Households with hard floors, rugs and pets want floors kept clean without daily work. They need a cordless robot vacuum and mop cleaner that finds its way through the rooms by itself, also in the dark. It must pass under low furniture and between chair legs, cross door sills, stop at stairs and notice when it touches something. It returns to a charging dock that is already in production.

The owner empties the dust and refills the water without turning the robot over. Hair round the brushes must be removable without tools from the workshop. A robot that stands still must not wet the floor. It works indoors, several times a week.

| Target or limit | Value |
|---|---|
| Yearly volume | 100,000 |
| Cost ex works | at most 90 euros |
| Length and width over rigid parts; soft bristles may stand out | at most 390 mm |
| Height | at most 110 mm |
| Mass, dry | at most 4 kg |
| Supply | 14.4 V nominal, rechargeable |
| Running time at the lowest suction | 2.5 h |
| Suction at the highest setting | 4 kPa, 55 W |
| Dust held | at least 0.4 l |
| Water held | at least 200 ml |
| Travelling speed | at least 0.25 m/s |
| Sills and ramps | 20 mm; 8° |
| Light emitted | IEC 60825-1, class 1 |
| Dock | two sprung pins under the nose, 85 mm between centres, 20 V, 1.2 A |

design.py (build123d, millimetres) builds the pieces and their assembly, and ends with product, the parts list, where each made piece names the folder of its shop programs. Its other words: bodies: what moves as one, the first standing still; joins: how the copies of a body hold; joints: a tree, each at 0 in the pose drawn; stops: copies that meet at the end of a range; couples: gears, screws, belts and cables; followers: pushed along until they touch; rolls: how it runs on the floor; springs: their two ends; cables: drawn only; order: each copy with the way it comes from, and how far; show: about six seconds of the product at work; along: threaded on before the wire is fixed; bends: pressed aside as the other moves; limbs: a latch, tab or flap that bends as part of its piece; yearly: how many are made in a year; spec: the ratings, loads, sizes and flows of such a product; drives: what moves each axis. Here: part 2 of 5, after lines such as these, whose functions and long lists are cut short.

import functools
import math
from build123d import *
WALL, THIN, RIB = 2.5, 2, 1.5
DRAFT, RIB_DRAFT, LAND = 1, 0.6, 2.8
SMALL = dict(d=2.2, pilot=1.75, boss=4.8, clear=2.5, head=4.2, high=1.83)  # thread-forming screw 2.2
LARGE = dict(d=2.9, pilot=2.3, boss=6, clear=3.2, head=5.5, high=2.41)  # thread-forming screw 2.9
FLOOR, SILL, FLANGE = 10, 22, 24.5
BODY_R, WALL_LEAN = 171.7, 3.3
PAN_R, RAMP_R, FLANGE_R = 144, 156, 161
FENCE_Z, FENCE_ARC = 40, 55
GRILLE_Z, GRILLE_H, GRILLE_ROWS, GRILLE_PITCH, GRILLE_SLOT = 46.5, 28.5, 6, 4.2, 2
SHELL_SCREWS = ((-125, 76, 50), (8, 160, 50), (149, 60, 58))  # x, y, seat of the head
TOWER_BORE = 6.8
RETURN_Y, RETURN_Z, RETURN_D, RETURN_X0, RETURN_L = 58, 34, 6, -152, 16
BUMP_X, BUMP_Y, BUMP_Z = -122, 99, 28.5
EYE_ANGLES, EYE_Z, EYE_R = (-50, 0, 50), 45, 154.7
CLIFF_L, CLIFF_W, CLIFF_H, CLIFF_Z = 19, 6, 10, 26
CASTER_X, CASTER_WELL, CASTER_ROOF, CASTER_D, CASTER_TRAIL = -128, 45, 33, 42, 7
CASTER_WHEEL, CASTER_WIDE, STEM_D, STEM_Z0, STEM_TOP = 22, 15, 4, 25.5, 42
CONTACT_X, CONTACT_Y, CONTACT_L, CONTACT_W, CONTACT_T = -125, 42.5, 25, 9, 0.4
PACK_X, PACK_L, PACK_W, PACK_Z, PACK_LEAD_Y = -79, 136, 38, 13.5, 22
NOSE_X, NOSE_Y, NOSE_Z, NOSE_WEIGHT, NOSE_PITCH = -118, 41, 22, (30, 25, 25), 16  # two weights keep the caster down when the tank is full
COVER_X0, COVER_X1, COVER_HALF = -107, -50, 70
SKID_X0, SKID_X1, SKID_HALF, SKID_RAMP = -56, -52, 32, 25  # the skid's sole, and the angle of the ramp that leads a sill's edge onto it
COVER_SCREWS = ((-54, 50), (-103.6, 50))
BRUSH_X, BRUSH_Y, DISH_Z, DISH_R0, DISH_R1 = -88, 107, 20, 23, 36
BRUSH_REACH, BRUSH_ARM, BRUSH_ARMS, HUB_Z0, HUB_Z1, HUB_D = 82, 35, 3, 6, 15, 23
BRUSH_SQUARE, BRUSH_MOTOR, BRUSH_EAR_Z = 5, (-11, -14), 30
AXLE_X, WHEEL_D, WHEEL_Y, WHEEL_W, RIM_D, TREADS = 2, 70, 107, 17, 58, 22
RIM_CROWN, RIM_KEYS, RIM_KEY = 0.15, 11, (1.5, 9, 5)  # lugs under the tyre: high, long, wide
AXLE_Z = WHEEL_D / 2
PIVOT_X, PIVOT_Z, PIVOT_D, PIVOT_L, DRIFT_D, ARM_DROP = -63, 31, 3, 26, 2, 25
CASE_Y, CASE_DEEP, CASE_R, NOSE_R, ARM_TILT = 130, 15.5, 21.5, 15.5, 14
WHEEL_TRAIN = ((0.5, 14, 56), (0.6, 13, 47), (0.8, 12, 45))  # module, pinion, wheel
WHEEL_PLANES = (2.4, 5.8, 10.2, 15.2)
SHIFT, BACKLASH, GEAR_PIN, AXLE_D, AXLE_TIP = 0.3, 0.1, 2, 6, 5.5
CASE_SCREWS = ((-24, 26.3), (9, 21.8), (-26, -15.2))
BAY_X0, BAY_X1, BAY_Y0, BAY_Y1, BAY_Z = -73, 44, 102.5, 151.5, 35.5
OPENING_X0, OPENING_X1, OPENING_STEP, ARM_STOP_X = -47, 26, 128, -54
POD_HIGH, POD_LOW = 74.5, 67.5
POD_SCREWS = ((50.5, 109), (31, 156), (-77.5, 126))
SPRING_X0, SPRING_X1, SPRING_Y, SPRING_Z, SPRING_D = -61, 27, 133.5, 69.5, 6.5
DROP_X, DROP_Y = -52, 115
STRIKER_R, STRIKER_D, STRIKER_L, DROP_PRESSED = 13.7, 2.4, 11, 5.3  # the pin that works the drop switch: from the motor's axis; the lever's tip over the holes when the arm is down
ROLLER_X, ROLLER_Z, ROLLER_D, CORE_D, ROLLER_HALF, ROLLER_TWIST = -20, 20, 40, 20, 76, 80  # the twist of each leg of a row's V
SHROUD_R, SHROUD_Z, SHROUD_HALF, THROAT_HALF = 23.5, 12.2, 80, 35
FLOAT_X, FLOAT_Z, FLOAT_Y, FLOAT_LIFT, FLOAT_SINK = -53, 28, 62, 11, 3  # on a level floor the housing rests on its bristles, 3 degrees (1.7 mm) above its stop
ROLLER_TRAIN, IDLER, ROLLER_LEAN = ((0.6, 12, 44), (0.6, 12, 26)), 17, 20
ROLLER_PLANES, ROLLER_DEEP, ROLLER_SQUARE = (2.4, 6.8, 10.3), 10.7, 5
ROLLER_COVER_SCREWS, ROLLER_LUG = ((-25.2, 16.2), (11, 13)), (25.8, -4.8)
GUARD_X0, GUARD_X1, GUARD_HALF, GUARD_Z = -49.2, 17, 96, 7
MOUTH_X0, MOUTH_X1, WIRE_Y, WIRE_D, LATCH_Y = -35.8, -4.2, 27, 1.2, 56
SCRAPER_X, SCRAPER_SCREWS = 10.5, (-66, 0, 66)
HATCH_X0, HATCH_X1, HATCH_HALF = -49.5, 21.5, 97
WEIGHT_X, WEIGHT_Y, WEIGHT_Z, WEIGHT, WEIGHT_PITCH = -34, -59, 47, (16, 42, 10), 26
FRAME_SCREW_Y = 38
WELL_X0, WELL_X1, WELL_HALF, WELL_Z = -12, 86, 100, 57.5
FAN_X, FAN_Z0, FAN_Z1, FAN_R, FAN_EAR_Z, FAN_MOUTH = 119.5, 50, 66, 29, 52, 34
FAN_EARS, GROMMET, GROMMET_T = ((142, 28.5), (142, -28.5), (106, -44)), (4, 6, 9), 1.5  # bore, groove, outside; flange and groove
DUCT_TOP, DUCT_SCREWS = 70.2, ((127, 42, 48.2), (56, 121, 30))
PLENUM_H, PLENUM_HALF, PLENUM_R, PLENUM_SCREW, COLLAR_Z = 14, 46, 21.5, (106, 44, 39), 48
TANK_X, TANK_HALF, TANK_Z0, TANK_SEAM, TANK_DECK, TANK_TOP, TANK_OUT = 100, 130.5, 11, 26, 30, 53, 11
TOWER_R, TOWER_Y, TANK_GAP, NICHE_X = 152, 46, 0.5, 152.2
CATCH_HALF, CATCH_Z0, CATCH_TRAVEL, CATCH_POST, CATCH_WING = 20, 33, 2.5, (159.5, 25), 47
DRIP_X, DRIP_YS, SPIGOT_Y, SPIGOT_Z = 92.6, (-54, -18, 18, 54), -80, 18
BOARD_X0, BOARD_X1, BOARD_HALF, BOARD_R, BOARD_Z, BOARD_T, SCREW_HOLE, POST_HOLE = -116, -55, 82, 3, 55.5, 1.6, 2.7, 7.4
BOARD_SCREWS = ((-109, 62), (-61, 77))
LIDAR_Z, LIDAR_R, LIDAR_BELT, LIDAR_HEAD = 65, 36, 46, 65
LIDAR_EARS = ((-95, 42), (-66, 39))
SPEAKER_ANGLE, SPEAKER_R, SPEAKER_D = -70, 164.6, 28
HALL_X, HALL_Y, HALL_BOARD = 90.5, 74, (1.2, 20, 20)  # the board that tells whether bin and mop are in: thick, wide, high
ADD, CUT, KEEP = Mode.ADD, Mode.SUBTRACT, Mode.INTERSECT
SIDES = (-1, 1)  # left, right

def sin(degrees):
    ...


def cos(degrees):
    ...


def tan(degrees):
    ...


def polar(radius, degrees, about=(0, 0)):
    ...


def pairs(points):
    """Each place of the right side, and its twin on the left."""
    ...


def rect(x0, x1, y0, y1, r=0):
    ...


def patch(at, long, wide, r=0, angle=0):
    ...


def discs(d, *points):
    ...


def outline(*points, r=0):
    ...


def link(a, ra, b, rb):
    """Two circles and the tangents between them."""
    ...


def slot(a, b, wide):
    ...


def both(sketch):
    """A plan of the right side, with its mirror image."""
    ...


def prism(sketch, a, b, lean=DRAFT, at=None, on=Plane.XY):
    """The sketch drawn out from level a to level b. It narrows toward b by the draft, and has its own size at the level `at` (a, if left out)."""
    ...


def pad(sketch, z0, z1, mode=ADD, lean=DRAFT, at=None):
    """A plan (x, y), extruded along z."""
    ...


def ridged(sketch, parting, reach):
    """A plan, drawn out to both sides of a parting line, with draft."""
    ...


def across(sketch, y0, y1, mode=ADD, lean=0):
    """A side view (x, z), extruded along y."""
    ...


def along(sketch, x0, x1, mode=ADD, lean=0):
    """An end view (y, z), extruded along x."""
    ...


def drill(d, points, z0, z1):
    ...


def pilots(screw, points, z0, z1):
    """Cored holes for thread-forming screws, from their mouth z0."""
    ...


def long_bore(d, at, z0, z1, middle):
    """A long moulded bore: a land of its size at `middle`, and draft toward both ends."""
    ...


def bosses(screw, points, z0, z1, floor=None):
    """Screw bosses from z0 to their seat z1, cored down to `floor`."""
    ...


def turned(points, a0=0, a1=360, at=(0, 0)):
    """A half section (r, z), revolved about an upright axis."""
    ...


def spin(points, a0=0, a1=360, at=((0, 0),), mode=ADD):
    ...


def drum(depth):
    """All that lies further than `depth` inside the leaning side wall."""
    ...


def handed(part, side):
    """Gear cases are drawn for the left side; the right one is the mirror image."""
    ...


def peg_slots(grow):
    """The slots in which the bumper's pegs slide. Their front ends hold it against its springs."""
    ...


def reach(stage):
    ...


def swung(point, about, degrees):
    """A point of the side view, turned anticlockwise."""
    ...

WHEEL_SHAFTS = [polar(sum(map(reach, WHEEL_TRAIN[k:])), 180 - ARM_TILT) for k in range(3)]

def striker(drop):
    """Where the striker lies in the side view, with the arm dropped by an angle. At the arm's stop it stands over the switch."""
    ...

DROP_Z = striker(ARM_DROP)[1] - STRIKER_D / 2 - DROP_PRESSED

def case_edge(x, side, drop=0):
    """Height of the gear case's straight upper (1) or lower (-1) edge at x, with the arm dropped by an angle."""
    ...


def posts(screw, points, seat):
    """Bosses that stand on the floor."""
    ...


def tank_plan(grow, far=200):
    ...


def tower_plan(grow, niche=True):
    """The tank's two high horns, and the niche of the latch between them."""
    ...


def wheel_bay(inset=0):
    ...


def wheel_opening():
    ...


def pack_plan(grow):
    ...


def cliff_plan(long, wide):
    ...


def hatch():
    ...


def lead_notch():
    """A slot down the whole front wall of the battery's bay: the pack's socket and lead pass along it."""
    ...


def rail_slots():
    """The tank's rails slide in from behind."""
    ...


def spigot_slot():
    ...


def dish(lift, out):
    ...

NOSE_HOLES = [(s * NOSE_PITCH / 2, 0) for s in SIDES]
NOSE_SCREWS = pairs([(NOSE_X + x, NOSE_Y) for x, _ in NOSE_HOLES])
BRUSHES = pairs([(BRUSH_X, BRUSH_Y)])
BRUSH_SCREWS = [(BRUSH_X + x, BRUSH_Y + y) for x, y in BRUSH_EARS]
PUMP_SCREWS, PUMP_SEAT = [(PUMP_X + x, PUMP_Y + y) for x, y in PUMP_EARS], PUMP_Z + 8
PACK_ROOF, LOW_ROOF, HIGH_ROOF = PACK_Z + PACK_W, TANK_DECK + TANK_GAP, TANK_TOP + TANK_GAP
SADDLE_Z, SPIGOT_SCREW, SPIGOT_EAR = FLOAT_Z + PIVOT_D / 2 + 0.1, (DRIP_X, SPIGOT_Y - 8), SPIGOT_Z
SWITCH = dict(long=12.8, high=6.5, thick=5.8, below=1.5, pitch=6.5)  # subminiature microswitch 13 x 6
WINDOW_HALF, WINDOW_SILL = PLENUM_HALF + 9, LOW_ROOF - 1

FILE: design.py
def make_chassis():
    base, motor, foot, end = FLOOR - 5, WHEEL_SHAFTS[0][0] + AXLE_X, DROP_Z - SWITCH["below"], RETURN_X0 + RETURN_L
    with BuildPart() as chassis:
        # pan, ramp and rim, with the humps over the side brushes
        spin([(0, base), (BODY_R - WALL - 0.4, base), (BODY_R - WALL - 0.4, SILL + WALL), (RAMP_R - 1, SILL + WALL), (PAN_R - 1, FLOOR + WALL), (0, FLOOR + WALL)])
        spin([(RAMP_R - WALL, SILL), (FLANGE_R + 1, SILL), (FLANGE_R + 1, FLANGE + WALL), (RAMP_R - WALL + 0.1, FLANGE + WALL)], 90, 270)
        spin([(FLANGE_R, 0), (180, 0), (180, 30), (FLANGE_R, 30)], 90, 270, mode=CUT)
        spin(dish(WALL, 1), at=BRUSHES)
        with BuildPart():  # wheel bays: coaming, lug for the arm's shaft, lower stop, pocket of the drop switch
            pad(wheel_bay() - wheel_bay(THIN), base, BAY_Z, lean=RIB_DRAFT, at=BAY_Z)
            pad(wheel_bay(1) - discs(2 * FLANGE_R - 4), base, FLANGE + WALL, lean=0)
            pad(rect(BAY_X0 + 1, PIVOT_X + 4.5, BAY_Y1 - PIVOT_L - 1.2, CASE_Y - 1.2), base, BAY_Z, lean=RIB_DRAFT, at=BAY_Z)
            pad(rect(ARM_STOP_X - THIN, ARM_STOP_X + 1, CASE_Y, BAY_Y1 - 1), base, case_edge(ARM_STOP_X, -1, ARM_DROP) - 0.03, lean=RIB_DRAFT, at=SILL)
            pad(patch((DROP_X, DROP_Y), SWITCH["thick"] + 3, SWITCH["long"] + 3, 1), base, foot + 3, lean=RIB_DRAFT, at=foot)
            pad(patch((DROP_X, DROP_Y), SWITCH["thick"] + 0.15, SWITCH["long"] + 0.15), foot, foot + 4, CUT, 0)
            pad(patch((DROP_X, DROP_Y), SWITCH["thick"] - 1.6, SWITCH["long"] - 1.2) + patch((DROP_X, DROP_Y - 7), 2.6, 4), foot + 4, base, CUT, RIB_DRAFT)
            pad(rect(motor - 14, motor + 22, BAY_Y0 - 2, BAY_Y0 + 5), BAY_Z + 1, PIVOT_Z - 1.5, CUT)
            across(discs(PIVOT_D - 0.03, (PIVOT_X, PIVOT_Z)), BAY_Y1 - PIVOT_L, BAY_Y1 + 2, CUT)
            across(discs(DRIFT_D, (PIVOT_X, PIVOT_Z)), BAY_Y1 - PIVOT_L - 3, BAY_Y1 - PIVOT_L, CUT)  # a drift pushes the shaft out
            for at in POD_SCREWS:
                posts(LARGE, [at], BAY_Z)
            mirror(about=Plane.XZ)
        with BuildPart():  # battery bay, saddles of the roller's pivots, bosses for its frame, posts of board and lidar
            pad(rect(COVER_X0 - WALL, HATCH_X0 + 1, -COVER_HALF - WALL, COVER_HALF + WALL, 1), base, PACK_Z + WALL, at=PACK_Z)
            pad(pack_plan(0.5 + THIN), base, PACK_ROOF + THIN, at=PACK_ROOF)
            for x, y in COVER_SCREWS:
                pad(both(slot((x, y), (x + math.copysign(3, PACK_X - x), y), SMALL["boss"])), base, PACK_Z + 8, lean=RIB_DRAFT, at=PACK_Z + 8)
            pad(both(rect(FLOAT_X - 5, HATCH_X0 - 0.5, FLOAT_Y - 3.4, FLOAT_Y - 0.4) + slot((FLOAT_X - 3.5, FRAME_SCREW_Y), (FLOAT_X, FRAME_SCREW_Y), SMALL["boss"])), base, SADDLE_Z, lean=RIB_DRAFT, at=SADDLE_Z)
            pad(both(patch((FLOAT_X, FLOAT_Y - 2), PIVOT_D + 0.1, 5)), FLOAT_Z - PIVOT_D / 2 - 0.05, SADDLE_Z + 1, CUT, 0)
            pilots(SMALL, pairs([(FLOAT_X, FRAME_SCREW_Y)]), SADDLE_Z, SADDLE_Z - 11)
            for at in BOARD_SCREWS:
                posts(SMALL, pairs([at]), BOARD_Z)
            bosses(LARGE, pairs(LIDAR_EARS), PACK_ROOF + 1, LIDAR_Z, PACK_ROOF + THIN)
        with BuildPart():  # nose: caster well, fence, cliff sensor towers; troughs, pins and slotted tabs for the bumper
            fence = turned([(EYE_R - 1.2, FLANGE), (EYE_R + 1.2, FLANGE), (EYE_R + 1, FENCE_Z), (EYE_R - 1, FENCE_Z)], 180 - FENCE_ARC, 180 + FENCE_ARC)
            add(fence.cut(*prism(both(rect(-200, 0, RETURN_Y - 7, RETURN_Y + 7) + rect(-200, 0, BUMP_Y - 10, BUMP_Y + 12)), FENCE_Z + 1, FLANGE - 1)))
            pad(discs(CASTER_WELL + 2 * WALL, (CASTER_X, 0)), base, CASTER_ROOF + WALL, at=FLOOR)
            pad(discs(STEM_D + 4.4, (CASTER_X, 0)), CASTER_ROOF, STEM_TOP)
            pad(rect(-EYE_R + 1, CASTER_X - CASTER_WELL / 2, -9, 9), base, FLANGE + WALL, lean=0)
            pad(cliff_plan(CLIFF_L + 3.4, CLIFF_W + 3.4), base, CLIFF_Z + 3, lean=RIB_DRAFT, at=CLIFF_Z)
            pad(both(rect(RETURN_X0 + 7, end + RIB + 0.3, RETURN_Y - 4.8, RETURN_Y + 4.8) - rect(RETURN_X0, end, RETURN_Y - 3.2, RETURN_Y + 3.2)), base, RETURN_Z + 3, lean=RIB_DRAFT, at=RETURN_Z)
            pad(both(rect(RETURN_X0 + 7.5, end + 1, RETURN_Y - 0.6, RETURN_Y + 0.6)), base, RETURN_Z - RETURN_D / 2 - 0.1, lean=RIB_DRAFT, at=RETURN_Z)
            pins = pairs([(BUMP_X, BUMP_Y + s * SWITCH["pitch"] / 2) for s in SIDES])
            pad(discs(3.2, *pins), FLANGE + 1, BUMP_Z, lean=0)
            pad(discs(1.9, *pins), BUMP_Z, BUMP_Z + 5, lean=0)
            pad(peg_slots(1.8), base, FLANGE + WALL, lean=0)
            for at in BRUSH_SCREWS:
                posts(SMALL, pairs([at]), BRUSH_EAR_Z)
        for at in NOSE_SCREWS:  # ribbed posts of the nose weights
            pad(patch(at, RIB, 13), FLOOR + 1, NOSE_Z, lean=RIB_DRAFT, at=NOSE_Z)
            posts(LARGE, [at], NOSE_Z)
        with BuildPart():  # tail: tank bay, back of the bin well, speaker holder, posts of fan, ducts and pump
            pad(tank_plan(TANK_GAP + WALL), base, LOW_ROOF + WALL, at=TANK_SEAM)
            pad(tower_plan(TANK_GAP + WALL), LOW_ROOF, HIGH_ROOF + WALL, at=TANK_SEAM)
            add(drum(WALL + 0.5), mode=KEEP)
            well = rect(WELL_X0, WELL_X1 + THIN, -WELL_HALF - THIN, WELL_HALF + THIN, 4 + THIN) - rect(WELL_X0 - 9, WELL_X1, -WELL_HALF, WELL_HALF, 4)
            pad(well - rect(-100, BAY_X1 + 0.5, -200, 200), base, WELL_Z, lean=RIB_DRAFT, at=WELL_Z)
            pad(rect(WELL_X1 - 2, WELL_X1 + 4, -WINDOW_HALF, WINDOW_HALF), WINDOW_SILL, WELL_Z + 1, CUT, -DRAFT)
            pad(discs(2.4, *[(DRIP_X, y) for y in (-36, 36)]), FLOOR, FLOOR + WALL + 0.6, lean=0)  # locate the drip bar
            for s in SIDES:  # slotted posts of the Hall board
                pad(patch((HALL_X + 0.5, HALL_Y + s * HALL_BOARD[1] / 2), 5.4, 3.2) + patch((WELL_X1 + THIN, HALL_Y + s * HALL_BOARD[1] / 2), 2, 3.2), FLOOR + 1, FLOOR + WALL + 7, lean=RIB_DRAFT)
            pad(patch((HALL_X, HALL_Y), HALL_BOARD[0] + 0.1, HALL_BOARD[1] + 0.1), FLOOR + WALL, FLOOR + WALL + 8, CUT, -RIB_DRAFT)
            holder = rect(SPEAKER_R - 4.1, SPEAKER_R + 1.4, -SPEAKER_D / 2 - 1.6, SPEAKER_D / 2 + 1.6) - rect(SPEAKER_R - 2.7, SPEAKER_R + 0.1, -SPEAKER_D / 2 - 0.1, SPEAKER_D / 2 + 0.1) - rect(0, 200, -11.8, 11.8)
            pad(Rot(0, 0, SPEAKER_ANGLE) * holder, SILL + 1, GRILLE_Z + 2, lean=RIB_DRAFT, at=GRILLE_Z - 4)
            pad(Rot(0, 0, SPEAKER_ANGLE) * rect(SPEAKER_R - 4, SPEAKER_R + 1, -0.75, 0.75), SILL + 1, GRILLE_Z - SPEAKER_D / 2)
            for x, y, seat in [(*p, PUMP_SEAT) for p in PUMP_SCREWS] + [(*SPIGOT_SCREW, SPIGOT_EAR), DUCT_SCREWS[1]]:
                posts(SMALL, [(x, y)], seat)
            bosses(LARGE, FAN_EARS, LOW_ROOF + 1, FAN_EAR_Z, LOW_ROOF + WALL)
            for x, y, seat in (DUCT_SCREWS[0], PLENUM_SCREW):
                bosses(SMALL, [(x, y)], LOW_ROOF + 1, seat, LOW_ROOF + WALL)
        with BuildPart():  # towers of the shell's screws
            for x, y, seat in SHELL_SCREWS:
                pad(discs(TOWER_BORE + 2 * THIN, *pairs([(x, y)])), base if seat < HIGH_ROOF else HIGH_ROOF + 1, seat + WALL, at=seat)
        # the underside
        spin([(0, 0), (180, 0), (180, SILL), (RAMP_R, SILL), (PAN_R, FLOOR), (0, FLOOR)], mode=CUT)
        spin([(RAMP_R, SILL), (180, SILL), (180, FLANGE), (RAMP_R + 0.1, FLANGE)], 90, 270, mode=CUT)
        with BuildPart(mode=CUT):  # brush dishes, wheel openings, roller hatch, battery bay, caster well, sensor windows
            spin(dish(0, 0), at=BRUSHES)
            pad(discs(9, *BRUSHES), DISH_Z - 1, DISH_Z + WALL + 1, lean=0)
            pad(both(wheel_opening()), BAY_Z + 1, base, lean=RIB_DRAFT, at=SILL)
            pad(hatch(), base, SILL, lean=0)
            pad(rect(COVER_X0 - 0.2, HATCH_X0 + 5, -COVER_HALF - 0.2, COVER_HALF + 0.2, 3), base, PACK_Z, at=PACK_Z)
            pad(pack_plan(0.5), base, PACK_ROOF, at=PACK_ROOF)
            add(lead_notch())
            pad(discs(SMALL["pilot"] + 0.06, *pairs(COVER_SCREWS)), PACK_Z, PACK_Z + 8, lean=RIB_DRAFT)
            pad(discs(CASTER_WELL, (CASTER_X, 0)), base, CASTER_ROOF, at=FLOOR)
            pad(discs(STEM_D + 0.15, (CASTER_X, 0)), CASTER_ROOF, STEM_TOP, lean=0)
            pad(cliff_plan(CLIFF_L - 2, CLIFF_W - 2), base, CLIFF_Z, at=CLIFF_Z)
            pad(cliff_plan(CLIFF_L + 0.15, CLIFF_W + 0.15), CLIFF_Z, FENCE_Z + 1, lean=0)
            pad(peg_slots(0), base, FLANGE + WALL, lean=0)
        with BuildPart(mode=CUT):  # tank bay, with slots for its rails, spigot and latch; drip holes, screw towers, seats of the contacts
            pad(tank_plan(TANK_GAP), base, LOW_ROOF, at=TANK_SEAM)
            pad(tower_plan(TANK_GAP), LOW_ROOF - 1, HIGH_ROOF, at=TANK_SEAM)
            pad(rail_slots(), LOW_ROOF - 1, LOW_ROOF + 5.5)
            pad(spigot_slot(), SPIGOT_Z - 2.6, LOW_ROOF + 5, lean=-DRAFT)
            pad(rect(CATCH_POST[0] + 1, 180, -9, 9), HIGH_ROOF - 1, HIGH_ROOF + 5, lean=0)
            pad(discs(1.2, *[(DRIP_X, y) for y in DRIP_YS]), base, FLOOR + WALL, lean=0)
            for x, y, seat in SHELL_SCREWS:
                pad(discs(TOWER_BORE, *pairs([(x, y)])), base if seat < HIGH_ROOF else HIGH_ROOF - 1, seat, at=seat)
                pad(discs(LARGE["clear"], *pairs([(x, y)])), seat, seat + WALL, lean=0)
            pad(both(patch((CONTACT_X, CONTACT_Y), CONTACT_W + 6, CONTACT_L + 7, 1.5)), base, FLOOR + 0.5, lean=0)
            for s in SIDES:
                pad(both(patch((CONTACT_X, CONTACT_Y + s * (CONTACT_L / 2 - 0.2)), CONTACT_TAB + 0.1, 1.1)), base, FLOOR + WALL, lean=0)
        pad(both(patch((CONTACT_X, CONTACT_Y), CONTACT_W - 0.4, CONTACT_L - 1.8)), FLOOR + 0.5, CONTACT_Z + CONTACT_T, lean=0)
    return chassis.part


CONTACT_Z, CONTACT_TAB, CONTACT_BEND, CONTACT_FOLD = 8.5, 5, 0.4, 4
CONTACT_H = FLOOR + WALL + CONTACT_T - CONTACT_Z


def make_contact(tab=0):
    """The face that the dock touches, and two tabs that are folded over inside the chassis. With `tab`, they still stand, that high."""
    half, outer, high = CONTACT_L / 2, CONTACT_BEND + CONTACT_T, tab + 5 if tab else CONTACT_H
    loop = rect(-half, half, 0, high, outer) - rect(-half + CONTACT_T, half - CONTACT_T, CONTACT_T, high - CONTACT_T, CONTACT_BEND)
    with BuildPart() as contact:
        along(loop - (rect(-20, 20, tab, 20) if tab else rect(CONTACT_FOLD - half, half - CONTACT_FOLD, 2, 20)), -CONTACT_TAB / 2, CONTACT_TAB / 2)
        pad(patch((0, 0), CONTACT_W, CONTACT_L - 2 * outer - 0.8, 1), 0, CONTACT_T, lean=0)
    return contact.part


def make_nose_weight():
    with BuildPart() as weight:
        Box(*NOSE_WEIGHT, align=(Align.CENTER, Align.CENTER, Align.MIN))
        drill(LARGE["clear"], NOSE_HOLES, 0, NOSE_WEIGHT[2])
    return weight.part


PACK_PAD, PACK_PAD_Y = (18, 26, 2), 30


def make_battery_pad():
    """Foam that holds the pack against the roof of its bay, squeezed by a quarter."""
    with BuildPart() as foam:
        pad(patch((0, 0), *PACK_PAD[:2], 2), 0, PACK_PAD[2], lean=0)
    return foam.part


def skid(inset):
    """The ramp ahead of the roller; with an inset, the hollow behind it."""
    top, sole, heel = FLOOR + inset, GUARD_Z + inset, SKID_X0 + inset * tan(SKID_RAMP / 2)
    toe = heel - (top - sole) / tan(SKID_RAMP)
    with BuildPart() as ramp:
        pad(rect(toe - THIN, SKID_X1 - inset, inset - SKID_HALF, SKID_HALF - inset, 1), top, sole, lean=8)
        across(outline((toe, top), (heel, sole), (COVER_X1, sole), (COVER_X1, top)), -COVER_HALF, COVER_HALF, KEEP)
    return ramp.part


def make_battery_cover():
    plan = rect(COVER_X0, COVER_X1, -COVER_HALF, COVER_HALF, 3) - discs(CASTER_WELL + 0.4, (CASTER_X, 0))
    inner = rect(COVER_X0 + RIB, COVER_X1 - RIB, -COVER_HALF + RIB, COVER_HALF - RIB, RIB) - discs(CASTER_WELL + 0.4 + 2 * RIB, (CASTER_X, 0))
    with BuildPart() as cover:
        pad(plan, FLOOR, PACK_Z)
        pad(inner, PACK_Z, FLOOR + THIN, CUT, 0)
        pad(discs(7, *pairs(COVER_SCREWS)) & inner, FLOOR + 1, PACK_Z, lean=0)
        add(skid(0))
        add(skid(THIN), mode=CUT)
        for y in (-45, -15, 15, 45):  # ribs beside the foam
            pad(patch((PACK_X, y), PACK_W - 4, 1.2), FLOOR + 1, PACK_Z - 0.5, lean=0)
        drill(4.6, pairs(COVER_SCREWS), FLOOR, FLOOR + 2)
        drill(SMALL["clear"], pairs(COVER_SCREWS), FLOOR, PACK_Z)
    return cover.part


# ---------------------------------------------------------------- caster and side brushes

def caster_pocket(grow):
    return patch((CASTER_TRAIL - 0.25, 0), CASTER_WHEEL + 2.5 + 2 * grow, CASTER_WIDE + 1.4 + 2 * grow, 5 + grow)


CASTER_BELLY, CASTER_FORK, CASTER_PIN = 18, 6.5, 2.5  # the fairing begins above the lip of the well
SOLE_X, SOLE_D = 6, 28.8  # the fairing's lower end
PIN_WAY_D, PIN_WAY_Y = 3, 12  # the wheel's pin passes freely through the fairing


def caster_fairing(sole_d, z0, top_d, z1):
    """A cone that leans back to the wheel: a sill's edge slides down it, and lifts the nose."""
    with BuildPart() as cone:
        loft([(Pos(SOLE_X, 0, z0) * discs(sole_d)).face(), (Pos(0, 0, z1) * discs(top_d)).face()], ruled=True)
    return cone.part


def make_caster_body():
    r, top = CASTER_D / 2, CASTER_ROOF - 1
    waist, hollow = r - 0.4, r - 2.2
    with BuildPart() as body:
        add(caster_fairing(SOLE_D, CASTER_FORK, 2 * waist, CASTER_BELLY))
        spin([(0, CASTER_BELLY), (waist, CASTER_BELLY), (r, top), (0, top)])
        with BuildPart(mode=CUT):
            add(caster_fairing(SOLE_D - 1.6, CASTER_FORK + THIN, 2 * hollow, CASTER_BELLY + 1))
            spin([(0, top), (r - 1.6, top), (hollow, CASTER_BELLY + 1), (0, CASTER_BELLY + 1)])
            pad(caster_pocket(1.8), CASTER_FORK, STEM_Z0, CUT, at=(CASTER_FORK + STEM_Z0) / 2)  # hood over the wheel
        pad(discs(STEM_D + 4), STEM_Z0 - 1, CASTER_ROOF)
        pad(caster_pocket(0), 0, STEM_Z0 - THIN, CUT, at=CASTER_WHEEL / 2)
        drill(STEM_D - 0.05, [(0, 0)], STEM_Z0, CASTER_ROOF)
        across(discs(CASTER_PIN - 0.04, (CASTER_TRAIL, CASTER_WHEEL / 2)), -r, r, CUT)
        for s in SIDES:
            across(discs(PIN_WAY_D, (CASTER_TRAIL, CASTER_WHEEL / 2)), s * PIN_WAY_Y, s * r, CUT)
    return body.part


def make_caster_wheel():
    r, half = CASTER_WHEEL / 2, CASTER_WIDE / 2
    with BuildPart() as wheel:
        with BuildSketch(Plane.XZ):
            with BuildLine():
                crown = ThreePointArc((r - 2, -half), (r, 0), (r - 2, half))
                Polyline(crown @ 1, (r - 3.6, half), (r - 3.9, 1), (3.4, 1), (3.1, half), (CASTER_PIN / 2 + 0.1, half), (CASTER_PIN / 2 + 0.1, -half), (3.1, -half), (3.4, -1), (r - 3.9, -1), (r - 3.6, -half), crown @ 0)
            make_face()
        revolve(axis=Axis.Z)
    return wheel.part


STEM_L, CLIP_GROOVE, CLIP_T = STEM_TOP - STEM_Z0 + 2.5, 3.2, 0.6  # groove for a DIN 6799 clip
CLIP_AT = STEM_TOP - STEM_Z0 + 0.1


def make_caster_stem():
    with BuildPart() as stem:
        Cylinder(STEM_D / 2, STEM_L, align=(Align.CENTER, Align.CENTER, Align.MIN))
        chamfer(stem.edges().filter_by(GeomType.CIRCLE), 0.3)
        pad(discs(STEM_D + 1) - discs(CLIP_GROOVE), CLIP_AT, CLIP_AT + CLIP_T + 0.05, CUT, 0)
    return stem.part


TUFT_LINE = ((28, 7.4, 1.6), (BRUSH_ARM, 5.8, 1.6), (45, 3.3, 1.4), (56, 1.4, 1.1), (68, 0.5, 1), (BRUSH_REACH, 0.5, 1))  # radius, height, thickness
TUFT_W, TUFT_FAN, STRANDS = 3.2, 11, 7


@functools.cache
def make_tuft():
    """A bundle of bristles, as it lies on the floor; its origin is on the floor under the brush's axis."""
    split = BRUSH_ARM + 6
    comb = [(TUFT_LINE[0][0], -TUFT_W / 2), (BRUSH_ARM, -TUFT_W / 2)]
    for k in range(STRANDS):
        tip = (k / (STRANDS - 1) - 0.5) * TUFT_FAN
        comb += [(BRUSH_REACH - k % 2, tip - 0.55), (BRUSH_REACH - k % 2, tip + 0.55)] + [(split, ((k + 1) / STRANDS - 0.5) * (TUFT_W + 1))] * (k < STRANDS - 1)
    with BuildPart() as tuft:
        across(outline(*[(r, z - t / 2) for r, z, t in TUFT_LINE], *[(r, z + t / 2) for r, z, t in TUFT_LINE[::-1]]), -TUFT_FAN, TUFT_FAN)
        pad(outline(*comb, (BRUSH_ARM, TUFT_W / 2), (TUFT_LINE[0][0], TUFT_W / 2)), -1, 10, KEEP, 0)
    return tuft.part


ARM_LINE = ((8, 10.6), (18, 9.8), TUFT_LINE[0][:2], TUFT_LINE[1][:2])


def make_side_brush():
    with BuildPart() as brush:
        spin([(0, HUB_Z0), (6.3, HUB_Z0), (7.8, HUB_Z0 + 1), (HUB_D / 2, HUB_Z1 - 1), (HUB_D / 2, HUB_Z1), (HUB_D / 2 - 1.6, HUB_Z1), (6.6, HUB_Z0 + 2.5), (5.2, HUB_Z0 + 2.5), (5, HUB_Z1 + 2.5), (0, HUB_Z1 + 2.5)], 60, 420)
        arm = prism(outline(*[(r, z - 1.5) for r, z in ARM_LINE], *[(r + (r == 8), z + 1.5) for r, z in ARM_LINE[::-1]]), -2.6, 2.6, 0, on=Plane.XZ)
        with PolarLocations(0, BRUSH_ARMS):
            add(arm)
            add(make_tuft(), mode=CUT)
        pad(patch((0, 0), BRUSH_SQUARE - 0.3, BRUSH_SQUARE - 0.3), HUB_Z0 + 3, HUB_Z1 + 3, CUT, 0)
    return brush.part


# ---------------------------------------------------------------- gears

def teeth(module, count, shift=0, turn=0):
    """Involute spur teeth, 20 degrees; a tooth points along the angle `turn`."""
    pitch = module * count / 2
    base, tip, root = pitch * cos(20), pitch + module * (1 + shift), pitch - module * (1.25 - shift)
    involute = lambda a: math.tan(a) - a
    half = lambda r: math.degrees((math.pi / 2 + 2 * shift * tan(20) - BACKLASH / 2 / module) / count + involute(math.radians(20)) - involute(math.acos(min(base / r, 1))))
    start = max(base, root)
    flank, edges = (start, (2 * start + tip) / 3, tip), []
    for k in range(count):
        at, following = turn + 360 * k / count, turn + 360 * (k + 1) / count
        rising, falling = ([polar(r, at + s * half(r)) for r in flank] for s in SIDES)
        gap = [polar(root, at + half(start)), polar(root, following - half(start))]
        edges += [Edge.make_three_point_arc(*rising), Edge.make_line(rising[2], falling[2]), Edge.make_three_point_arc(*falling[::-1]), Edge.make_line(*gap)]
        if start > root:
            edges += [Edge.make_line(falling[0], gap[0]), Edge.make_line(gap[1], polar(start, following - half(start)))]
    return Face(Wire(edges))


def driven(module, count, shift=-SHIFT):
    """A wheel with a gap toward the pinion behind it."""
    return teeth(module, count, shift, 180 + 180 / count)


WEB_SUNK, AXLE_WEB_SUNK, WEB_GATE_R = 0.7, 1.3, 8  # the gears are gated in their sunk webs, where the vestige meets nothing


def cluster(wheel_stage, pinion_stage, wheel_wide, pinion_wide):
    """A wheel from z = 0, and on it the pinion of the next stage."""
    module, _, count = wheel_stage
    with BuildPart() as gear:
        pad(driven(module, count), 0, wheel_wide, lean=0)
        web = discs(module * (count - 8)) - discs(pinion_stage[0] * (pinion_stage[1] + 3.5))
        pad(web, 0, WEB_SUNK, CUT, 0)
        pad(web, wheel_wide, wheel_wide - WEB_SUNK, CUT, 0)
        pad(teeth(*pinion_stage[:2], SHIFT), wheel_wide, wheel_wide + pinion_wide, lean=0)
        drill(GEAR_PIN + 0.1, [(0, 0)], 0, wheel_wide + pinion_wide)
    return gear.part


GEAR_GAP, PINION_W = 0.4, 3.6


def make_first_gear():
    return cluster(*WHEEL_TRAIN[:2], WHEEL_PLANES[1] - WHEEL_PLANES[0] - GEAR_GAP, WHEEL_PLANES[2] - WHEEL_PLANES[1])


def make_second_gear():
    return cluster(*WHEEL_TRAIN[1:], WHEEL_PLANES[2] - WHEEL_PLANES[1] - GEAR_GAP, WHEEL_PLANES[3] - WHEEL_PLANES[2] + GEAR_GAP)


def make_axle_gear():
    module, _, count = WHEEL_TRAIN[2]
    wide = WHEEL_PLANES[3] - WHEEL_PLANES[2]
    with BuildPart() as gear:
        pad(driven(module, count), 0, wide, lean=0)
        web = discs(module * (count - 7)) - discs(AXLE_D + 5.5)
        pad(web, 0, AXLE_WEB_SUNK, CUT, 0)
        pad(web, wide, wide - AXLE_WEB_SUNK, CUT, 0)
        drill(AXLE_TIP - 0.06, [(0, 0)], 0, wide)
    return gear.part


def pinion(stage, bore):
    with BuildPart() as gear:
        pad(teeth(*stage[:2], SHIFT), 0, PINION_W, lean=0)
        drill(bore, [(0, 0)], 0, PINION_W)
    return gear.part


def make_wheel_pinion():
    return pinion(WHEEL_TRAIN[0], WHEEL_MOTOR["shaft"])


def make_roller_pinion():
    return pinion(ROLLER_TRAIN[0], ROLLER_MOTOR["shaft"] - 0.02)


def make_roller_cluster():
    return cluster(*ROLLER_TRAIN, ROLLER_PLANES[2] - ROLLER_PLANES[1], ROLLER_PLANES[1] - ROLLER_PLANES[0])


IDLER_W, JOURNAL_D = ROLLER_PLANES[1] - ROLLER_PLANES[0] - GEAR_GAP, 3
IDLER_BUSH = (GEAR_PIN + 0.03, 5, IDLER_W)  # both meshes load the idler, so it runs on oiled bronze; the other gears are greased
BEARING_6700, BEARING_683 = (10, 15, 4), (3, 7, 3)  # bore, outside, width


def make_idler():
    with BuildPart() as gear:
        pad(teeth(ROLLER_TRAIN[1][0], IDLER), 0, IDLER_W, lean=0)
        drill(IDLER_BUSH[1] - 0.08, [(0, 0)], 0, IDLER_W)
    return gear.part


def make_roller_gear():
    """The output gear with the roller's socket; z = 0 is the inner face of the gear case."""
    module, _, count = ROLLER_TRAIN[1]
    with BuildPart() as gear:
        pad(driven(module, count, 0), ROLLER_PLANES[0], ROLLER_PLANES[0] + IDLER_W, lean=0)
        pad(discs(BEARING_6700[0] + 1.2), 1, ROLLER_PLANES[0], lean=0)
        pad(discs(BEARING_6700[0] + 0.03), 1 - BEARING_6700[2], 1, lean=0)
        pad(discs(JOURNAL_D + 1), ROLLER_PLANES[0] + IDLER_W, ROLLER_DEEP - 0.2)
        pad(discs(JOURNAL_D), ROLLER_DEEP - 0.2, ROLLER_DEEP + 1.8, lean=0)
        pad(patch((0, 0), ROLLER_SQUARE + 0.2, ROLLER_SQUARE + 0.2), -BEARING_6700[2], ROLLER_PLANES[0] + 2, CUT, RIB_DRAFT, at=1.5)
    return gear.part


# ---------------------------------------------------------------- wheel arms

WHEEL_MOTOR = dict(d=24.4, long=30.8, boss=6.4, shaft=2, out=6, screws=8.5, thread=2, tail=4.6, knurl=2.08)  # size 370
ROLLER_MOTOR = dict(d=27.7, long=37.8, boss=10, shaft=2.3, out=10.3, screws=8, thread=2.5, tail=0)  # size 385
WHEEL_MOTOR_SCREWS = [polar(WHEEL_MOTOR["screws"], s * 90 - ARM_TILT, WHEEL_SHAFTS[0]) for s in SIDES]
ARM_PIVOT, SPRING_HOOK = (PIVOT_X - AXLE_X, PIVOT_Z - AXLE_Z), (SPRING_X0 - AXLE_X, SPRING_Z - AXLE_Z)
BUSH, BUSH_OUT, CASE_WALL = (AXLE_D, 10, 4), 8, 1.8  # sintered bush: bore, outside, length
BUSH_TOP = WHEEL_PLANES[2] - 0.2
GEAR_PIN_Z, GEAR_PIN_L = -1.5, 18


def case_plan(inset=0):
    return link((0, 0), CASE_R - inset, WHEEL_SHAFTS[0], NOSE_R - inset)


def pivot_eye():
    return link(ARM_PIVOT, 3.5, (ARM_PIVOT[0] + 0.6, ARM_PIVOT[1] + 7), 3.2)

def make_gear_case(side):
    """Its origin is the axle's, in the inboard face; z points outboard."""
    x, y = SPRING_HOOK
    with BuildPart() as case:
        for plan in (case_plan(), pivot_eye(), discs(SMALL["boss"] + 0.4, *CASE_SCREWS)):
            pad(plan, CASE_DEEP, 0)
        pad(outline((x - 4, y - 10), (x + 3, y - 10), (x + 3, y - 6), (x, y - 4), (x, y + 3.2), (x - 5, y + 3.2), (x - 5, y + 1.4), (x - 3.4, y + 0.6), (x - 3.4, y - 2)), 2 * (SPRING_Y - CASE_Y) - 1.4, 1.4, lean=RIB_DRAFT)
        pad(case_plan(CASE_WALL), CASE_DEEP, THIN, CUT)
        pad(discs(BUSH[1] + 4), 1, -BUSH_OUT)
        pad(discs(BUSH[1] + 4), 1, BUSH_TOP)
        for at, top in zip(WHEEL_SHAFTS[1:], WHEEL_PLANES):
            pad(discs(5, at), 1, top - 0.1)
            pad(discs(5, at), 1, GEAR_PIN_Z - 1)
        pad(discs(6, ARM_PIVOT), 1, -0.8, lean=0)
        pad(discs(STRIKER_D, (striker(0)[0] - AXLE_X, striker(0)[1] - AXLE_Z)), 1, -STRIKER_L, lean=RIB_DRAFT, at=-STRIKER_L)
        for mouth, way in ((-BUSH_OUT, 1), (BUSH_TOP, -1)):  # a straight seat for each bush, with its shoulder and lead-in
            shoulder = mouth + way * BUSH[2]
            pad(discs(BUSH[1] - 1.6), shoulder, THIN / 2, CUT, at=THIN / 2)
            drill(BUSH[1] - 0.08, [(0, 0)], mouth, shoulder)
            pad(discs(BUSH[1] - 0.08), shoulder - way * LAND, mouth, CUT, -8)
        drill(GEAR_PIN - 0.02, WHEEL_SHAFTS[1:], GEAR_PIN_Z, CASE_DEEP)
        drill(WHEEL_MOTOR["boss"] + 0.1, WHEEL_SHAFTS[:1], 0, THIN)
        drill(WHEEL_MOTOR["thread"] + 0.3, WHEEL_MOTOR_SCREWS, 0, THIN)
        long_bore(PIVOT_D + 0.15, ARM_PIVOT, -1, CASE_DEEP, THIN / 2)
        pilots(SMALL, CASE_SCREWS, CASE_DEEP, CASE_DEEP - 11)
    return handed(case.part, side)


def make_gear_cover(side):
    top, pin_end = CASE_DEEP + THIN, GEAR_PIN_Z + GEAR_PIN_L + 0.05
    with BuildPart() as cover:
        pad(case_plan() + pivot_eye(), CASE_DEEP, CASE_DEEP + 1.1, lean=0)
        pad(case_plan() + pivot_eye(), CASE_DEEP + 1.1, top, lean=25)
        pad(discs(SMALL["boss"], *CASE_SCREWS), CASE_DEEP, CASE_DEEP + 1.1, lean=0)
        drill(SMALL["head"] + 0.4, CASE_SCREWS, CASE_DEEP + 1.1, top)
        pad(case_plan(CASE_WALL + 0.1) - case_plan(CASE_WALL + 1) - discs(2 * CASE_R), CASE_DEEP, CASE_DEEP - 1, lean=0)  # lip inside the case
        pad(discs(5, WHEEL_SHAFTS[1]), CASE_DEEP, WHEEL_PLANES[2] - 0.1)
        pad(discs(5.6, ARM_PIVOT), top, top + 1.6)
        pad(discs(GEAR_PIN + 0.05, *WHEEL_SHAFTS[1:]), THIN, pin_end, CUT, at=pin_end)
        pad(discs(PIVOT_D + 0.15, ARM_PIVOT), top + 2, CASE_DEEP, CUT, at=CASE_DEEP)
        drill(SMALL["clear"], CASE_SCREWS, 0, top)
    return handed(cover.part, side)


def make_wheel_housing(side):
    """The hood over a wheel. Its origin is the robot's."""
    motor = WHEEL_SHAFTS[0][0] + AXLE_X
    hood = lambda inset: rect(AXLE_X - WHEEL_D / 2 - 5 + inset, BAY_X1 - inset - 0.01, BAY_Y0 + inset + 0.01, CASE_Y - 1 - inset, 6 - inset)
    with BuildPart() as housing:
        pad(wheel_bay(), BAY_Z, POD_LOW)
        pad(hood(0), POD_LOW - 1, POD_HIGH, at=BAY_Z)
        for x, y in POD_SCREWS:
            pad(slot((x, y), (min(max(x, BAY_X0 + 3), BAY_X1 - 4), min(y, BAY_Y1 - 3)), 7), BAY_Z, BAY_Z + THIN, lean=0)
        pad(rect(PIVOT_X - 3, PIVOT_X + 3, BAY_Y1 - 1, BAY_Y1 + 1.8), BAY_Z, BAY_Z + THIN)  # tab over the end of the arm's shaft
        pad(rect(PIVOT_X - 3, PIVOT_X + 3, BAY_Y1 + 0.1, BAY_Y1 + 1.8), BAY_Z, PIVOT_Z - THIN)
        pad(wheel_bay(THIN), BAY_Z, POD_LOW - THIN, CUT)
        pad(hood(THIN), POD_LOW - THIN - 1, POD_HIGH - THIN, CUT, at=BAY_Z)
        pad(rect(motor - 14, motor + 22, BAY_Y0 - 2, BAY_Y0 + 6), BAY_Z, POD_LOW - 4, CUT)  # the motor swings here
        pad(rect(SPRING_X0 - 7, SPRING_X1, SPRING_Y - 3.9, SPRING_Y + 3.9), POD_LOW - 3, POD_LOW + 1, CUT, 0)  # slot for spring and hook
        pad(slot((SPRING_X1 + 1.7, SPRING_Y), (SPRING_X1 + 3.5, SPRING_Y), 3.4), POD_LOW - 1, SPRING_Z + 3.5, at=SPRING_Z)
        pad(rect(AXLE_X - 0.8, AXLE_X + 0.8, SPRING_Y + 6, BAY_Y1 - 1.5), POD_LOW - 1, case_edge(AXLE_X - 0.8, 1) + 0.02, lean=RIB_DRAFT)  # upper stop
        drill(LARGE["clear"], POD_SCREWS, BAY_Z, BAY_Z + THIN)
    return handed(housing.part, -side)


AXLE_HEAD, AXLE_SEAT, HUB_L = (9, 1.6), 2, CASE_Y - BUSH_OUT - WHEEL_Y - 0.2
AXLE_STEP, AXLE_L = (CASE_Y + z - WHEEL_Y - AXLE_SEAT for z in WHEEL_PLANES[2:])
AXLE_SHANK = [(AXLE_D / 2 - 0.02, 0), (AXLE_D / 2 - 0.02, AXLE_STEP - 0.2), (AXLE_TIP / 2, AXLE_STEP), (AXLE_TIP / 2, AXLE_L - 0.4), (AXLE_TIP / 2 - 0.4, AXLE_L), (0, AXLE_L)]


def rim_keys():
    """Lugs round the middle of the rim, which is z = 0. The tyre is moulded round them, and can neither creep nor walk off."""
    high, long, wide = RIM_KEY
    with BuildPart() as keys:
        with PolarLocations(0, RIM_KEYS):
            add(ridged(rect(RIM_D / 2 - 1, RIM_D / 2 + high, -long / 2, long / 2), 0, wide / 2))
    return keys.part


@functools.cache
def make_wheel():
    r, half = RIM_D / 2, WHEEL_W / 2
    with BuildPart() as wheel:
        spin([(AXLE_HEAD[0] / 2 + 0.2, 0), (r, 0), (r + RIM_CROWN, half), (r, WHEEL_W), (r - 1.8, WHEEL_W), (r - 2.1, THIN), (9.4, THIN), (9.1, WHEEL_W), (7.6, WHEEL_W), (7.4, THIN + 2), (5.7, THIN + 2), (5.5, HUB_L),
              (0, HUB_L), (0, AXLE_SEAT), (AXLE_HEAD[0] / 2 + 0.2, AXLE_SEAT)], 30, 390)
        long_bore(AXLE_D - 0.12, (0, 0), 0, WHEEL_W, half)
        with PolarLocations(0, 6):
            add(prism(rect(8.6, r - 1, -0.7, 0.7), 1, WHEEL_W - 5, RIB_DRAFT))
        add(Pos(0, 0, half) * rim_keys())
    return wheel.part


def make_tyre():
    """Moulded over the wheel: two rows of staggered blocks, and a ring of pockets in each wall."""
    r, half = WHEEL_D / 2, WHEEL_W / 2
    with BuildPart() as tyre:
        spin([(RIM_D / 2, -half), (r - 1, -half), (r, -half + 1), (r, half - 1), (r - 1, half), (RIM_D / 2, half), (RIM_D / 2 + RIM_CROWN, 0)], 30, 390)
        add(rim_keys(), mode=CUT)
        for s in SIDES:
            with BuildSketch() as grooves:
                with PolarLocations(r, TREADS, start_angle=s * 90 / TREADS + 2):
                    Rectangle(3, 3.4)
            with BuildSketch() as pockets:
                with PolarLocations(RIM_D / 2 + 2.3, TREADS, start_angle=2):
                    Rectangle(1.8, 6)
            pad(grooves.sketch, s * half, 0, CUT)
            pad(pockets.sketch, s * half, s * (half - 4), CUT)
    return tyre.part


def make_wheel_axle():
    """Headed, and knurled under the wheel and under the gear. The tip is stepped down, so that its knurl (5.75 at most) passes through the bushes."""
    with BuildPart() as axle:
        spin([(0, -AXLE_HEAD[1]), (AXLE_HEAD[0] / 2 - 0.5, -AXLE_HEAD[1]), (AXLE_HEAD[0] / 2, -AXLE_HEAD[1] + 0.5), (AXLE_HEAD[0] / 2, 0), *AXLE_SHANK])
    return axle.part


def coil(outside, wire, long):
    with BuildPart() as spring:
        pad(discs(outside) - discs(outside - 2 * wire), 0, long, lean=0)
    return spring.part


# outside, wire, fitted length
ARM_SPRING, BUMPER_SPRING, LATCH_SPRING = (SPRING_D, 0.8, SPRING_X1 - SPRING_X0), (RETURN_D, 0.4, RETURN_L), (7, 0.45, CATCH_WING - THIN - TANK_DECK)


def make_arm_spring():
    return coil(*ARM_SPRING)


def make_bumper_spring():
    return coil(*BUMPER_SPRING)


def make_latch_spring():
    return coil(*LATCH_SPRING)


# ---------------------------------------------------------------- roller

ROLLER_AT = (ROLLER_X, ROLLER_Z)
IDLER_REACH = ROLLER_TRAIN[1][0] * (IDLER + ROLLER_TRAIN[1][2]) / 2
CLUSTER_REACH = IDLER_REACH + ROLLER_TRAIN[1][0] * ((IDLER + ROLLER_TRAIN[1][1]) / 2 + SHIFT)
ROLLER_SHAFTS = [polar(r, 90 + ROLLER_LEAN) for r in (CLUSTER_REACH + reach(ROLLER_TRAIN[0]), CLUSTER_REACH, IDLER_REACH)]  # motor, cluster, idler
ROLLER_MOTOR_SCREWS = [polar(ROLLER_MOTOR["screws"], ROLLER_LEAN + a, ROLLER_SHAFTS[0]) for a in (0, 180)]
ROLLER_LUGS = [(s * ROLLER_LUG[0], ROLLER_LUG[1]) for s in SIDES]
WEIGHT_SCREWS = [(WEIGHT_X, WEIGHT_Y + s * WEIGHT_PITCH / 2) for s in SIDES]
CAP_HALF, CAP_T, CAP_Y, SLIDE_OFF = 8, 5, SHROUD_HALF + 3, 4.6  # the roller slides off its square by SLIDE_OFF
CLUSTER_PIN_Z, CLUSTER_PIN_L, IDLER_PIN_Z = 0.8, 12, -1.4
LEDGE_OUT, LEDGE_Z, LATCH_W, THROAT = 1.2, 15, 10, (-8, 21.5)


def shroud(r):
    return (discs(2 * r, ROLLER_AT) & rect(-60, 20, ROLLER_Z, 60)) + outline((ROLLER_X - r, ROLLER_Z), (ROLLER_X - r - 0.15, SHROUD_Z), (ROLLER_X + r + 0.15, SHROUD_Z), (ROLLER_X + r, ROLLER_Z))


def make_roller_housing():
    """The floating housing. Its origin is the robot's."""
    far = -CAP_Y - CAP_T - SLIDE_OFF - 0.2
    with BuildPart() as housing:
        across(shroud(SHROUD_R), -CAP_Y, SHROUD_HALF)
        pad(rect(-60, 20, -CAP_Y, SHROUD_HALF + 5), SHROUD_Z, 60, KEEP, RIB_DRAFT)
        pad(rect(ROLLER_X - CAP_HALF - THIN, ROLLER_X + CAP_HALF + THIN, far - 1.6, -CAP_Y + 1), SHROUD_Z, ROLLER_Z + CAP_HALF + THIN)  # pocket of the end cap
        for s in SIDES:  # pivot arms, with the heel that stops the fall
            heel = [swung((HATCH_X0 + 0.03, z), (FLOAT_X, FLOAT_Z), FLOAT_SINK) for z in (PACK_Z + WALL + 0.5, SHROUD_Z + 2)]
            arm = link((FLOAT_X, FLOAT_Z), 3.4, (ROLLER_X - SHROUD_R + 3, FLOAT_Z - 1), 4.4) + outline((FLOAT_X - 1, FLOAT_Z - 3), *heel, (HATCH_X0 + 2.5, SHROUD_Z), (ROLLER_X - SHROUD_R + 1, SHROUD_Z), (ROLLER_X - SHROUD_R + 1, FLOAT_Z))
            add(prism(arm, -s * (FLOAT_Y - 1), -s * (FLOAT_Y + 5), 0, on=Plane.XZ)[0] & ridged(rect(-70, 0, s * FLOAT_Y, s * (FLOAT_Y + 4)), FLOAT_Z, 20))
            pad(both(patch((ROLLER_X + s * (SHROUD_R + LEDGE_OUT - 1), LATCH_Y), 2, LATCH_W)), SHROUD_Z, LEDGE_Z, at=LEDGE_Z)  # ledges for the guard's hooks and latches
            x, z = ROLLER_X + s * ROLLER_LUG[0], ROLLER_Z + ROLLER_LUG[1]
            across(discs(SMALL["boss"], (x, z)) + outline((x + s * 2.4, z), (x + s * 2.45, SHROUD_Z), (x - s * 3.2, SHROUD_Z), (x - s * 3.2, z + 2.4), (x, z + 2.4)), SHROUD_HALF - 7, SHROUD_HALF)
        pad(discs(SMALL["boss"], *WEIGHT_SCREWS), ROLLER_Z + 12, WEIGHT_Z, lean=RIB_DRAFT, at=WEIGHT_Z)
        pad(patch((WEIGHT_X + 6, WEIGHT_Y), 1.4, WEIGHT_PITCH), ROLLER_Z + 15, WEIGHT_Z, lean=RIB_DRAFT, at=WEIGHT_Z)
        with BuildPart(mode=CUT):
            across(shroud(SHROUD_R - THIN), -CAP_Y, SHROUD_HALF)
            pad(rect(-60, 20, -CAP_Y + THIN, SHROUD_HALF + 5), SHROUD_Z, 60, KEEP, RIB_DRAFT)
        pad(rect(ROLLER_X - CAP_HALF, ROLLER_X + CAP_HALF, far, -CAP_Y), SHROUD_Z, ROLLER_Z + CAP_HALF, CUT, RIB_DRAFT, at=ROLLER_Z + CAP_HALF)
        pad(rect(ROLLER_X - 4, ROLLER_X + 4, -CAP_Y - 1, -CAP_Y + 3), SHROUD_Z, ROLLER_Z + 4, CUT)
        pad(rect(THROAT[0], 10, -THROAT_HALF, THROAT_HALF), THROAT[1], 60, CUT, -DRAFT)
        pilots(SMALL, WEIGHT_SCREWS, WEIGHT_Z, WEIGHT_Z - 7)
        across(discs(SMALL["pilot"], *[(ROLLER_X + x, ROLLER_Z + z) for x, z in ROLLER_LUGS]), SHROUD_HALF - 7, SHROUD_HALF, CUT)
        for s in SIDES:
            across(discs(PIVOT_D - 0.04, (FLOAT_X, FLOAT_Z)), s * (FLOAT_Y - 1), s * (FLOAT_Y + 5), CUT)
    return housing.part


def roller_case_plan(inset=0):
    return link((0, 0), 10.5 - inset, ROLLER_SHAFTS[1], 16.4 - inset) + link(ROLLER_SHAFTS[1], 16.4 - inset, ROLLER_SHAFTS[0], 13 - inset)


def make_roller_case():
    """Gear case and end wall of the housing. Its origin is on the roller's axis, in the inboard face."""
    bore, outside, wide = BEARING_6700
    with BuildPart() as case:
        pad((discs(2 * SHROUD_R) & rect(-30, 30, SHROUD_Z - ROLLER_Z, 30)) + slot(*ROLLER_LUGS, SMALL["boss"] + 0.4), 0, THIN, lean=0)
        pad(roller_case_plan() + discs(SMALL["boss"], *ROLLER_COVER_SCREWS), 0, ROLLER_DEEP)
        pad(roller_case_plan(1.6), ROLLER_DEEP, THIN, CUT, RIB_DRAFT, at=THIN)
        pad(discs(outside + 3.6) + discs(5, ROLLER_SHAFTS[2]), 0, 1 - wide)
        pad(discs(4.5, *ROLLER_SHAFTS[1:]), 1, ROLLER_PLANES[0] - 0.1, lean=0)
        drill(outside + 0.1, [(0, 0)], 1 - wide, 1)  # the bearing is glued in
        pad(discs(outside + 0.1), 1 - LAND, 1 - wide, CUT, -8)  # lead-in
        drill(outside - 1.6, [(0, 0)], 0, THIN)
        for at, floor in zip(ROLLER_SHAFTS[1:], (CLUSTER_PIN_Z, IDLER_PIN_Z)):
            drill(GEAR_PIN - 0.02, [at], floor, ROLLER_DEEP)
        drill(ROLLER_MOTOR["boss"] + 0.1, ROLLER_SHAFTS[:1], 0, THIN)
        drill(ROLLER_MOTOR["thread"] + 0.3, ROLLER_MOTOR_SCREWS, 0, THIN)
        drill(SMALL["clear"], ROLLER_LUGS, 0, THIN)
        pilots(SMALL, ROLLER_COVER_SCREWS, ROLLER_DEEP, THIN)
    return handed(case.part, 1)


def make_roller_cover():
    top = ROLLER_DEEP + THIN
    with BuildPart() as cover:
        pad(roller_case_plan(0.2), ROLLER_DEEP, top, lean=0)
        pad(discs(SMALL["boss"], *ROLLER_COVER_SCREWS), ROLLER_DEEP, ROLLER_DEEP + 1.1, lean=0)
        drill(SMALL["head"] + 0.4, ROLLER_COVER_SCREWS, ROLLER_DEEP + 1.1, top)
        drill(SMALL["clear"], ROLLER_COVER_SCREWS, 0, top)
        pad(discs(5, ROLLER_SHAFTS[1]), top, top + 1.2)
        drill(GEAR_PIN + 0.05, ROLLER_SHAFTS[1:2], 0, CLUSTER_PIN_Z + CLUSTER_PIN_L + 0.05)
        drill(JOURNAL_D + 0.2, [(0, 0)], 0, top)
    return handed(cover.part, 1)


def make_counterweight():
    with BuildPart() as weight:
        Box(*WEIGHT, align=(Align.CENTER, Align.CENTER, Align.MIN))
        drill(SMALL["clear"], [(0, s * WEIGHT_PITCH / 2) for s in SIDES], 0, WEIGHT[2])
    return weight.part


CORE_WALL, CORE_HALF, SHIELD_D, PLUG_L = 2, ROLLER_HALF - THIN, 24, 9
STRIP_HALF, BRISTLE_ROWS, BLADE_ROWS, ROW_APEX = CORE_HALF - 0.5, (0, 180), (90, 270), 36  # the point of each V trails that many degrees behind its row's line, so that dirt is swept to the middle
STUD_D, STUD_HEAD, STUD_YS = 2.5, 3.2, (-62, -48, -34, -20, -6, 6, 20, 34, 48, 62)  # the strips' roots, buttoned through the core's wall


def studs(d, row=0):
    """Rods through the places of a strip's studs. All of a row point one way, so that one slide of the mould forms their holes."""
    places = [(CORE_D / 2 * sin(ROW_APEX - ROLLER_TWIST * abs(y) / STRIP_HALF), y) for y in STUD_YS]
    return [Rot(0, 0, row) * rod for rod in prism(discs(d, *places), 1, CORE_D, 0, on=Plane.YZ)]


def core_bore(grow=0):
    """It widens toward both ends."""
    r = CORE_D / 2 - CORE_WALL + grow
    return turned([(0, -CORE_HALF), (r, -CORE_HALF), (r - CORE_HALF * tan(RIB_DRAFT), 0), (r, CORE_HALF), (0, CORE_HALF)], 180, 540)


def make_roller_core():
    with BuildPart() as core:
        pad(discs(CORE_D), -CORE_HALF, CORE_HALF, lean=0)
        add(core_bore(), mode=CUT)
        add([rod for row in BRISTLE_ROWS + BLADE_ROWS for rod in studs(STUD_D, row)], mode=CUT)
    return core.part


def end_plug():
    """Hair shield from z = 0 to 2, and the spigot that enters the core."""
    r = CORE_D / 2 - CORE_WALL - 0.03
    return [(0, THIN), (SHIELD_D / 2, THIN), (SHIELD_D / 2, 0), (r, 0), (r - 0.1, -PLUG_L), (r - 1.8, -PLUG_L), (r - 2, 0), (0, 0)]


def make_drive_end():
    with BuildPart() as end:
        spin(end_plug())
        pad(patch((0, 0), ROLLER_SQUARE, ROLLER_SQUARE, 0.5), THIN, THIN + 1 + SLIDE_OFF - 0.2, lean=RIB_DRAFT, at=THIN + 3)
        drill(2, [(0, 0)], 0, THIN + 3)
    return end.part


def make_idle_end():
    with BuildPart() as end:
        spin(end_plug())
        pad(discs(7), THIN, CAP_Y - CORE_HALF - 0.5)
        drill(BEARING_683[0] - 0.04, [(0, 0)], 0, 20)
    return end.part


def make_end_cap():
    """Holds the idle bearing; z points outboard."""
    with BuildPart() as cap:
        pad(rect(-CAP_HALF + 0.05, CAP_HALF - 0.05, SHROUD_Z - ROLLER_Z, CAP_HALF - 0.05, 1.5), 0, CAP_T)
        drill(BEARING_683[1] - 0.04, [(0, 0)], 0, BEARING_683[2])
        drill(BEARING_683[1] - 1.6, [(0, 0)], 0, CAP_T - 1.1)
        with PolarLocations(7.3, 4, 45):
            Cylinder(1.3, 6, mode=CUT)
    return cap.part


def helical_strip(root, tip):
    """A strip that lies on the core as a V, notched for the guard's wires. Its headed studs set the V and take the pull of the floor."""
    inner, outer = CORE_D / 2, ROLLER_D / 2
    section = (outline((inner - 2, -root / 2), (outer + 1, -tip / 2), (outer + 1, tip / 2), (inner - 2, root / 2)) & discs(2 * outer)) - discs(2 * inner + 0.04)
    with BuildPart() as strip:
        with BuildPart():
            add(studs(STUD_D - 0.06))
            add([rod & core_bore(-0.1) for rod in studs(STUD_HEAD)])
            pad(discs(CORE_D + 1), -CORE_HALF, CORE_HALF, KEEP, 0)
            add(core_bore(-1.3), mode=CUT)
        for s in SIDES:
            add(Solid.extrude_linear_with_rotation((Rot(0, 0, ROW_APEX) * section).face(), (0, 0, 0), (0, 0, s * STRIP_HALF), -s * ROLLER_TWIST))
            pad(discs(ROLLER_D + 4) - discs(CORE_D + 4.6), s * WIRE_Y - 1.2, s * WIRE_Y + 1.2, CUT, 0)
    return strip.part


def make_bristle_strip():
    return helical_strip(3, 7)


def make_blade_strip():
    return helical_strip(3, 1.6)


WIRE_LEGS, WIRE_UP, WIRE_BEND = (MOUTH_X0 - 3.7, MOUTH_X1 + 3.2), 5, 1.8
STRIP_X0, STEP_X, STEP_Z = 2.8, 1.2, SHROUD_Z - THIN
SCRAPER_POINTS = [(SCRAPER_X, y) for y in SCRAPER_SCREWS]


# The guard hangs on two fixed hooks at the rear. In front, two latches stand on leaf springs that are cut free in its rail:
# pushed forward by their finger tabs they let go, and the guard swings down and comes off its hooks.
LATCH_X, HOOK_X = (ROLLER_X + s * (SHROUD_R + LEDGE_OUT + 0.2) for s in SIDES)  # the faces that look toward the housing
LEAF_T, LEAF_ROOT, LEAF_TOP, LEAF_FLEX, LEAF_ROOM, GUARD_BARB, TAB_PROUD, GUARD_SWING = 1.5, 42, 14, 4.6, 1.5, 0.9, 1.2, 7
TAB_W, FINGER_L, FINGER_W = LATCH_W - 2, 13, 4.8
RAIL_SLOTS = ((-24, 24), (30, 35), (-35, -30), (66, 78), (-78, -66))


def latch_windows():
    """The finger windows, and the openings through which the mould forms the barbs."""
    front = patch((LATCH_X, LATCH_Y), 2 * FINGER_W, FINGER_L, 2) & rect(LATCH_X, 0, 0, GUARD_HALF)
    rear = rect(HOOK_X - 1.5, HOOK_X, LATCH_Y - LATCH_W / 2, LATCH_Y + LATCH_W / 2)
    return prism(both(front + rear), GUARD_Z - TAB_PROUD - 1, LEDGE_Z + 0.15, RIB_DRAFT, LEDGE_Z)
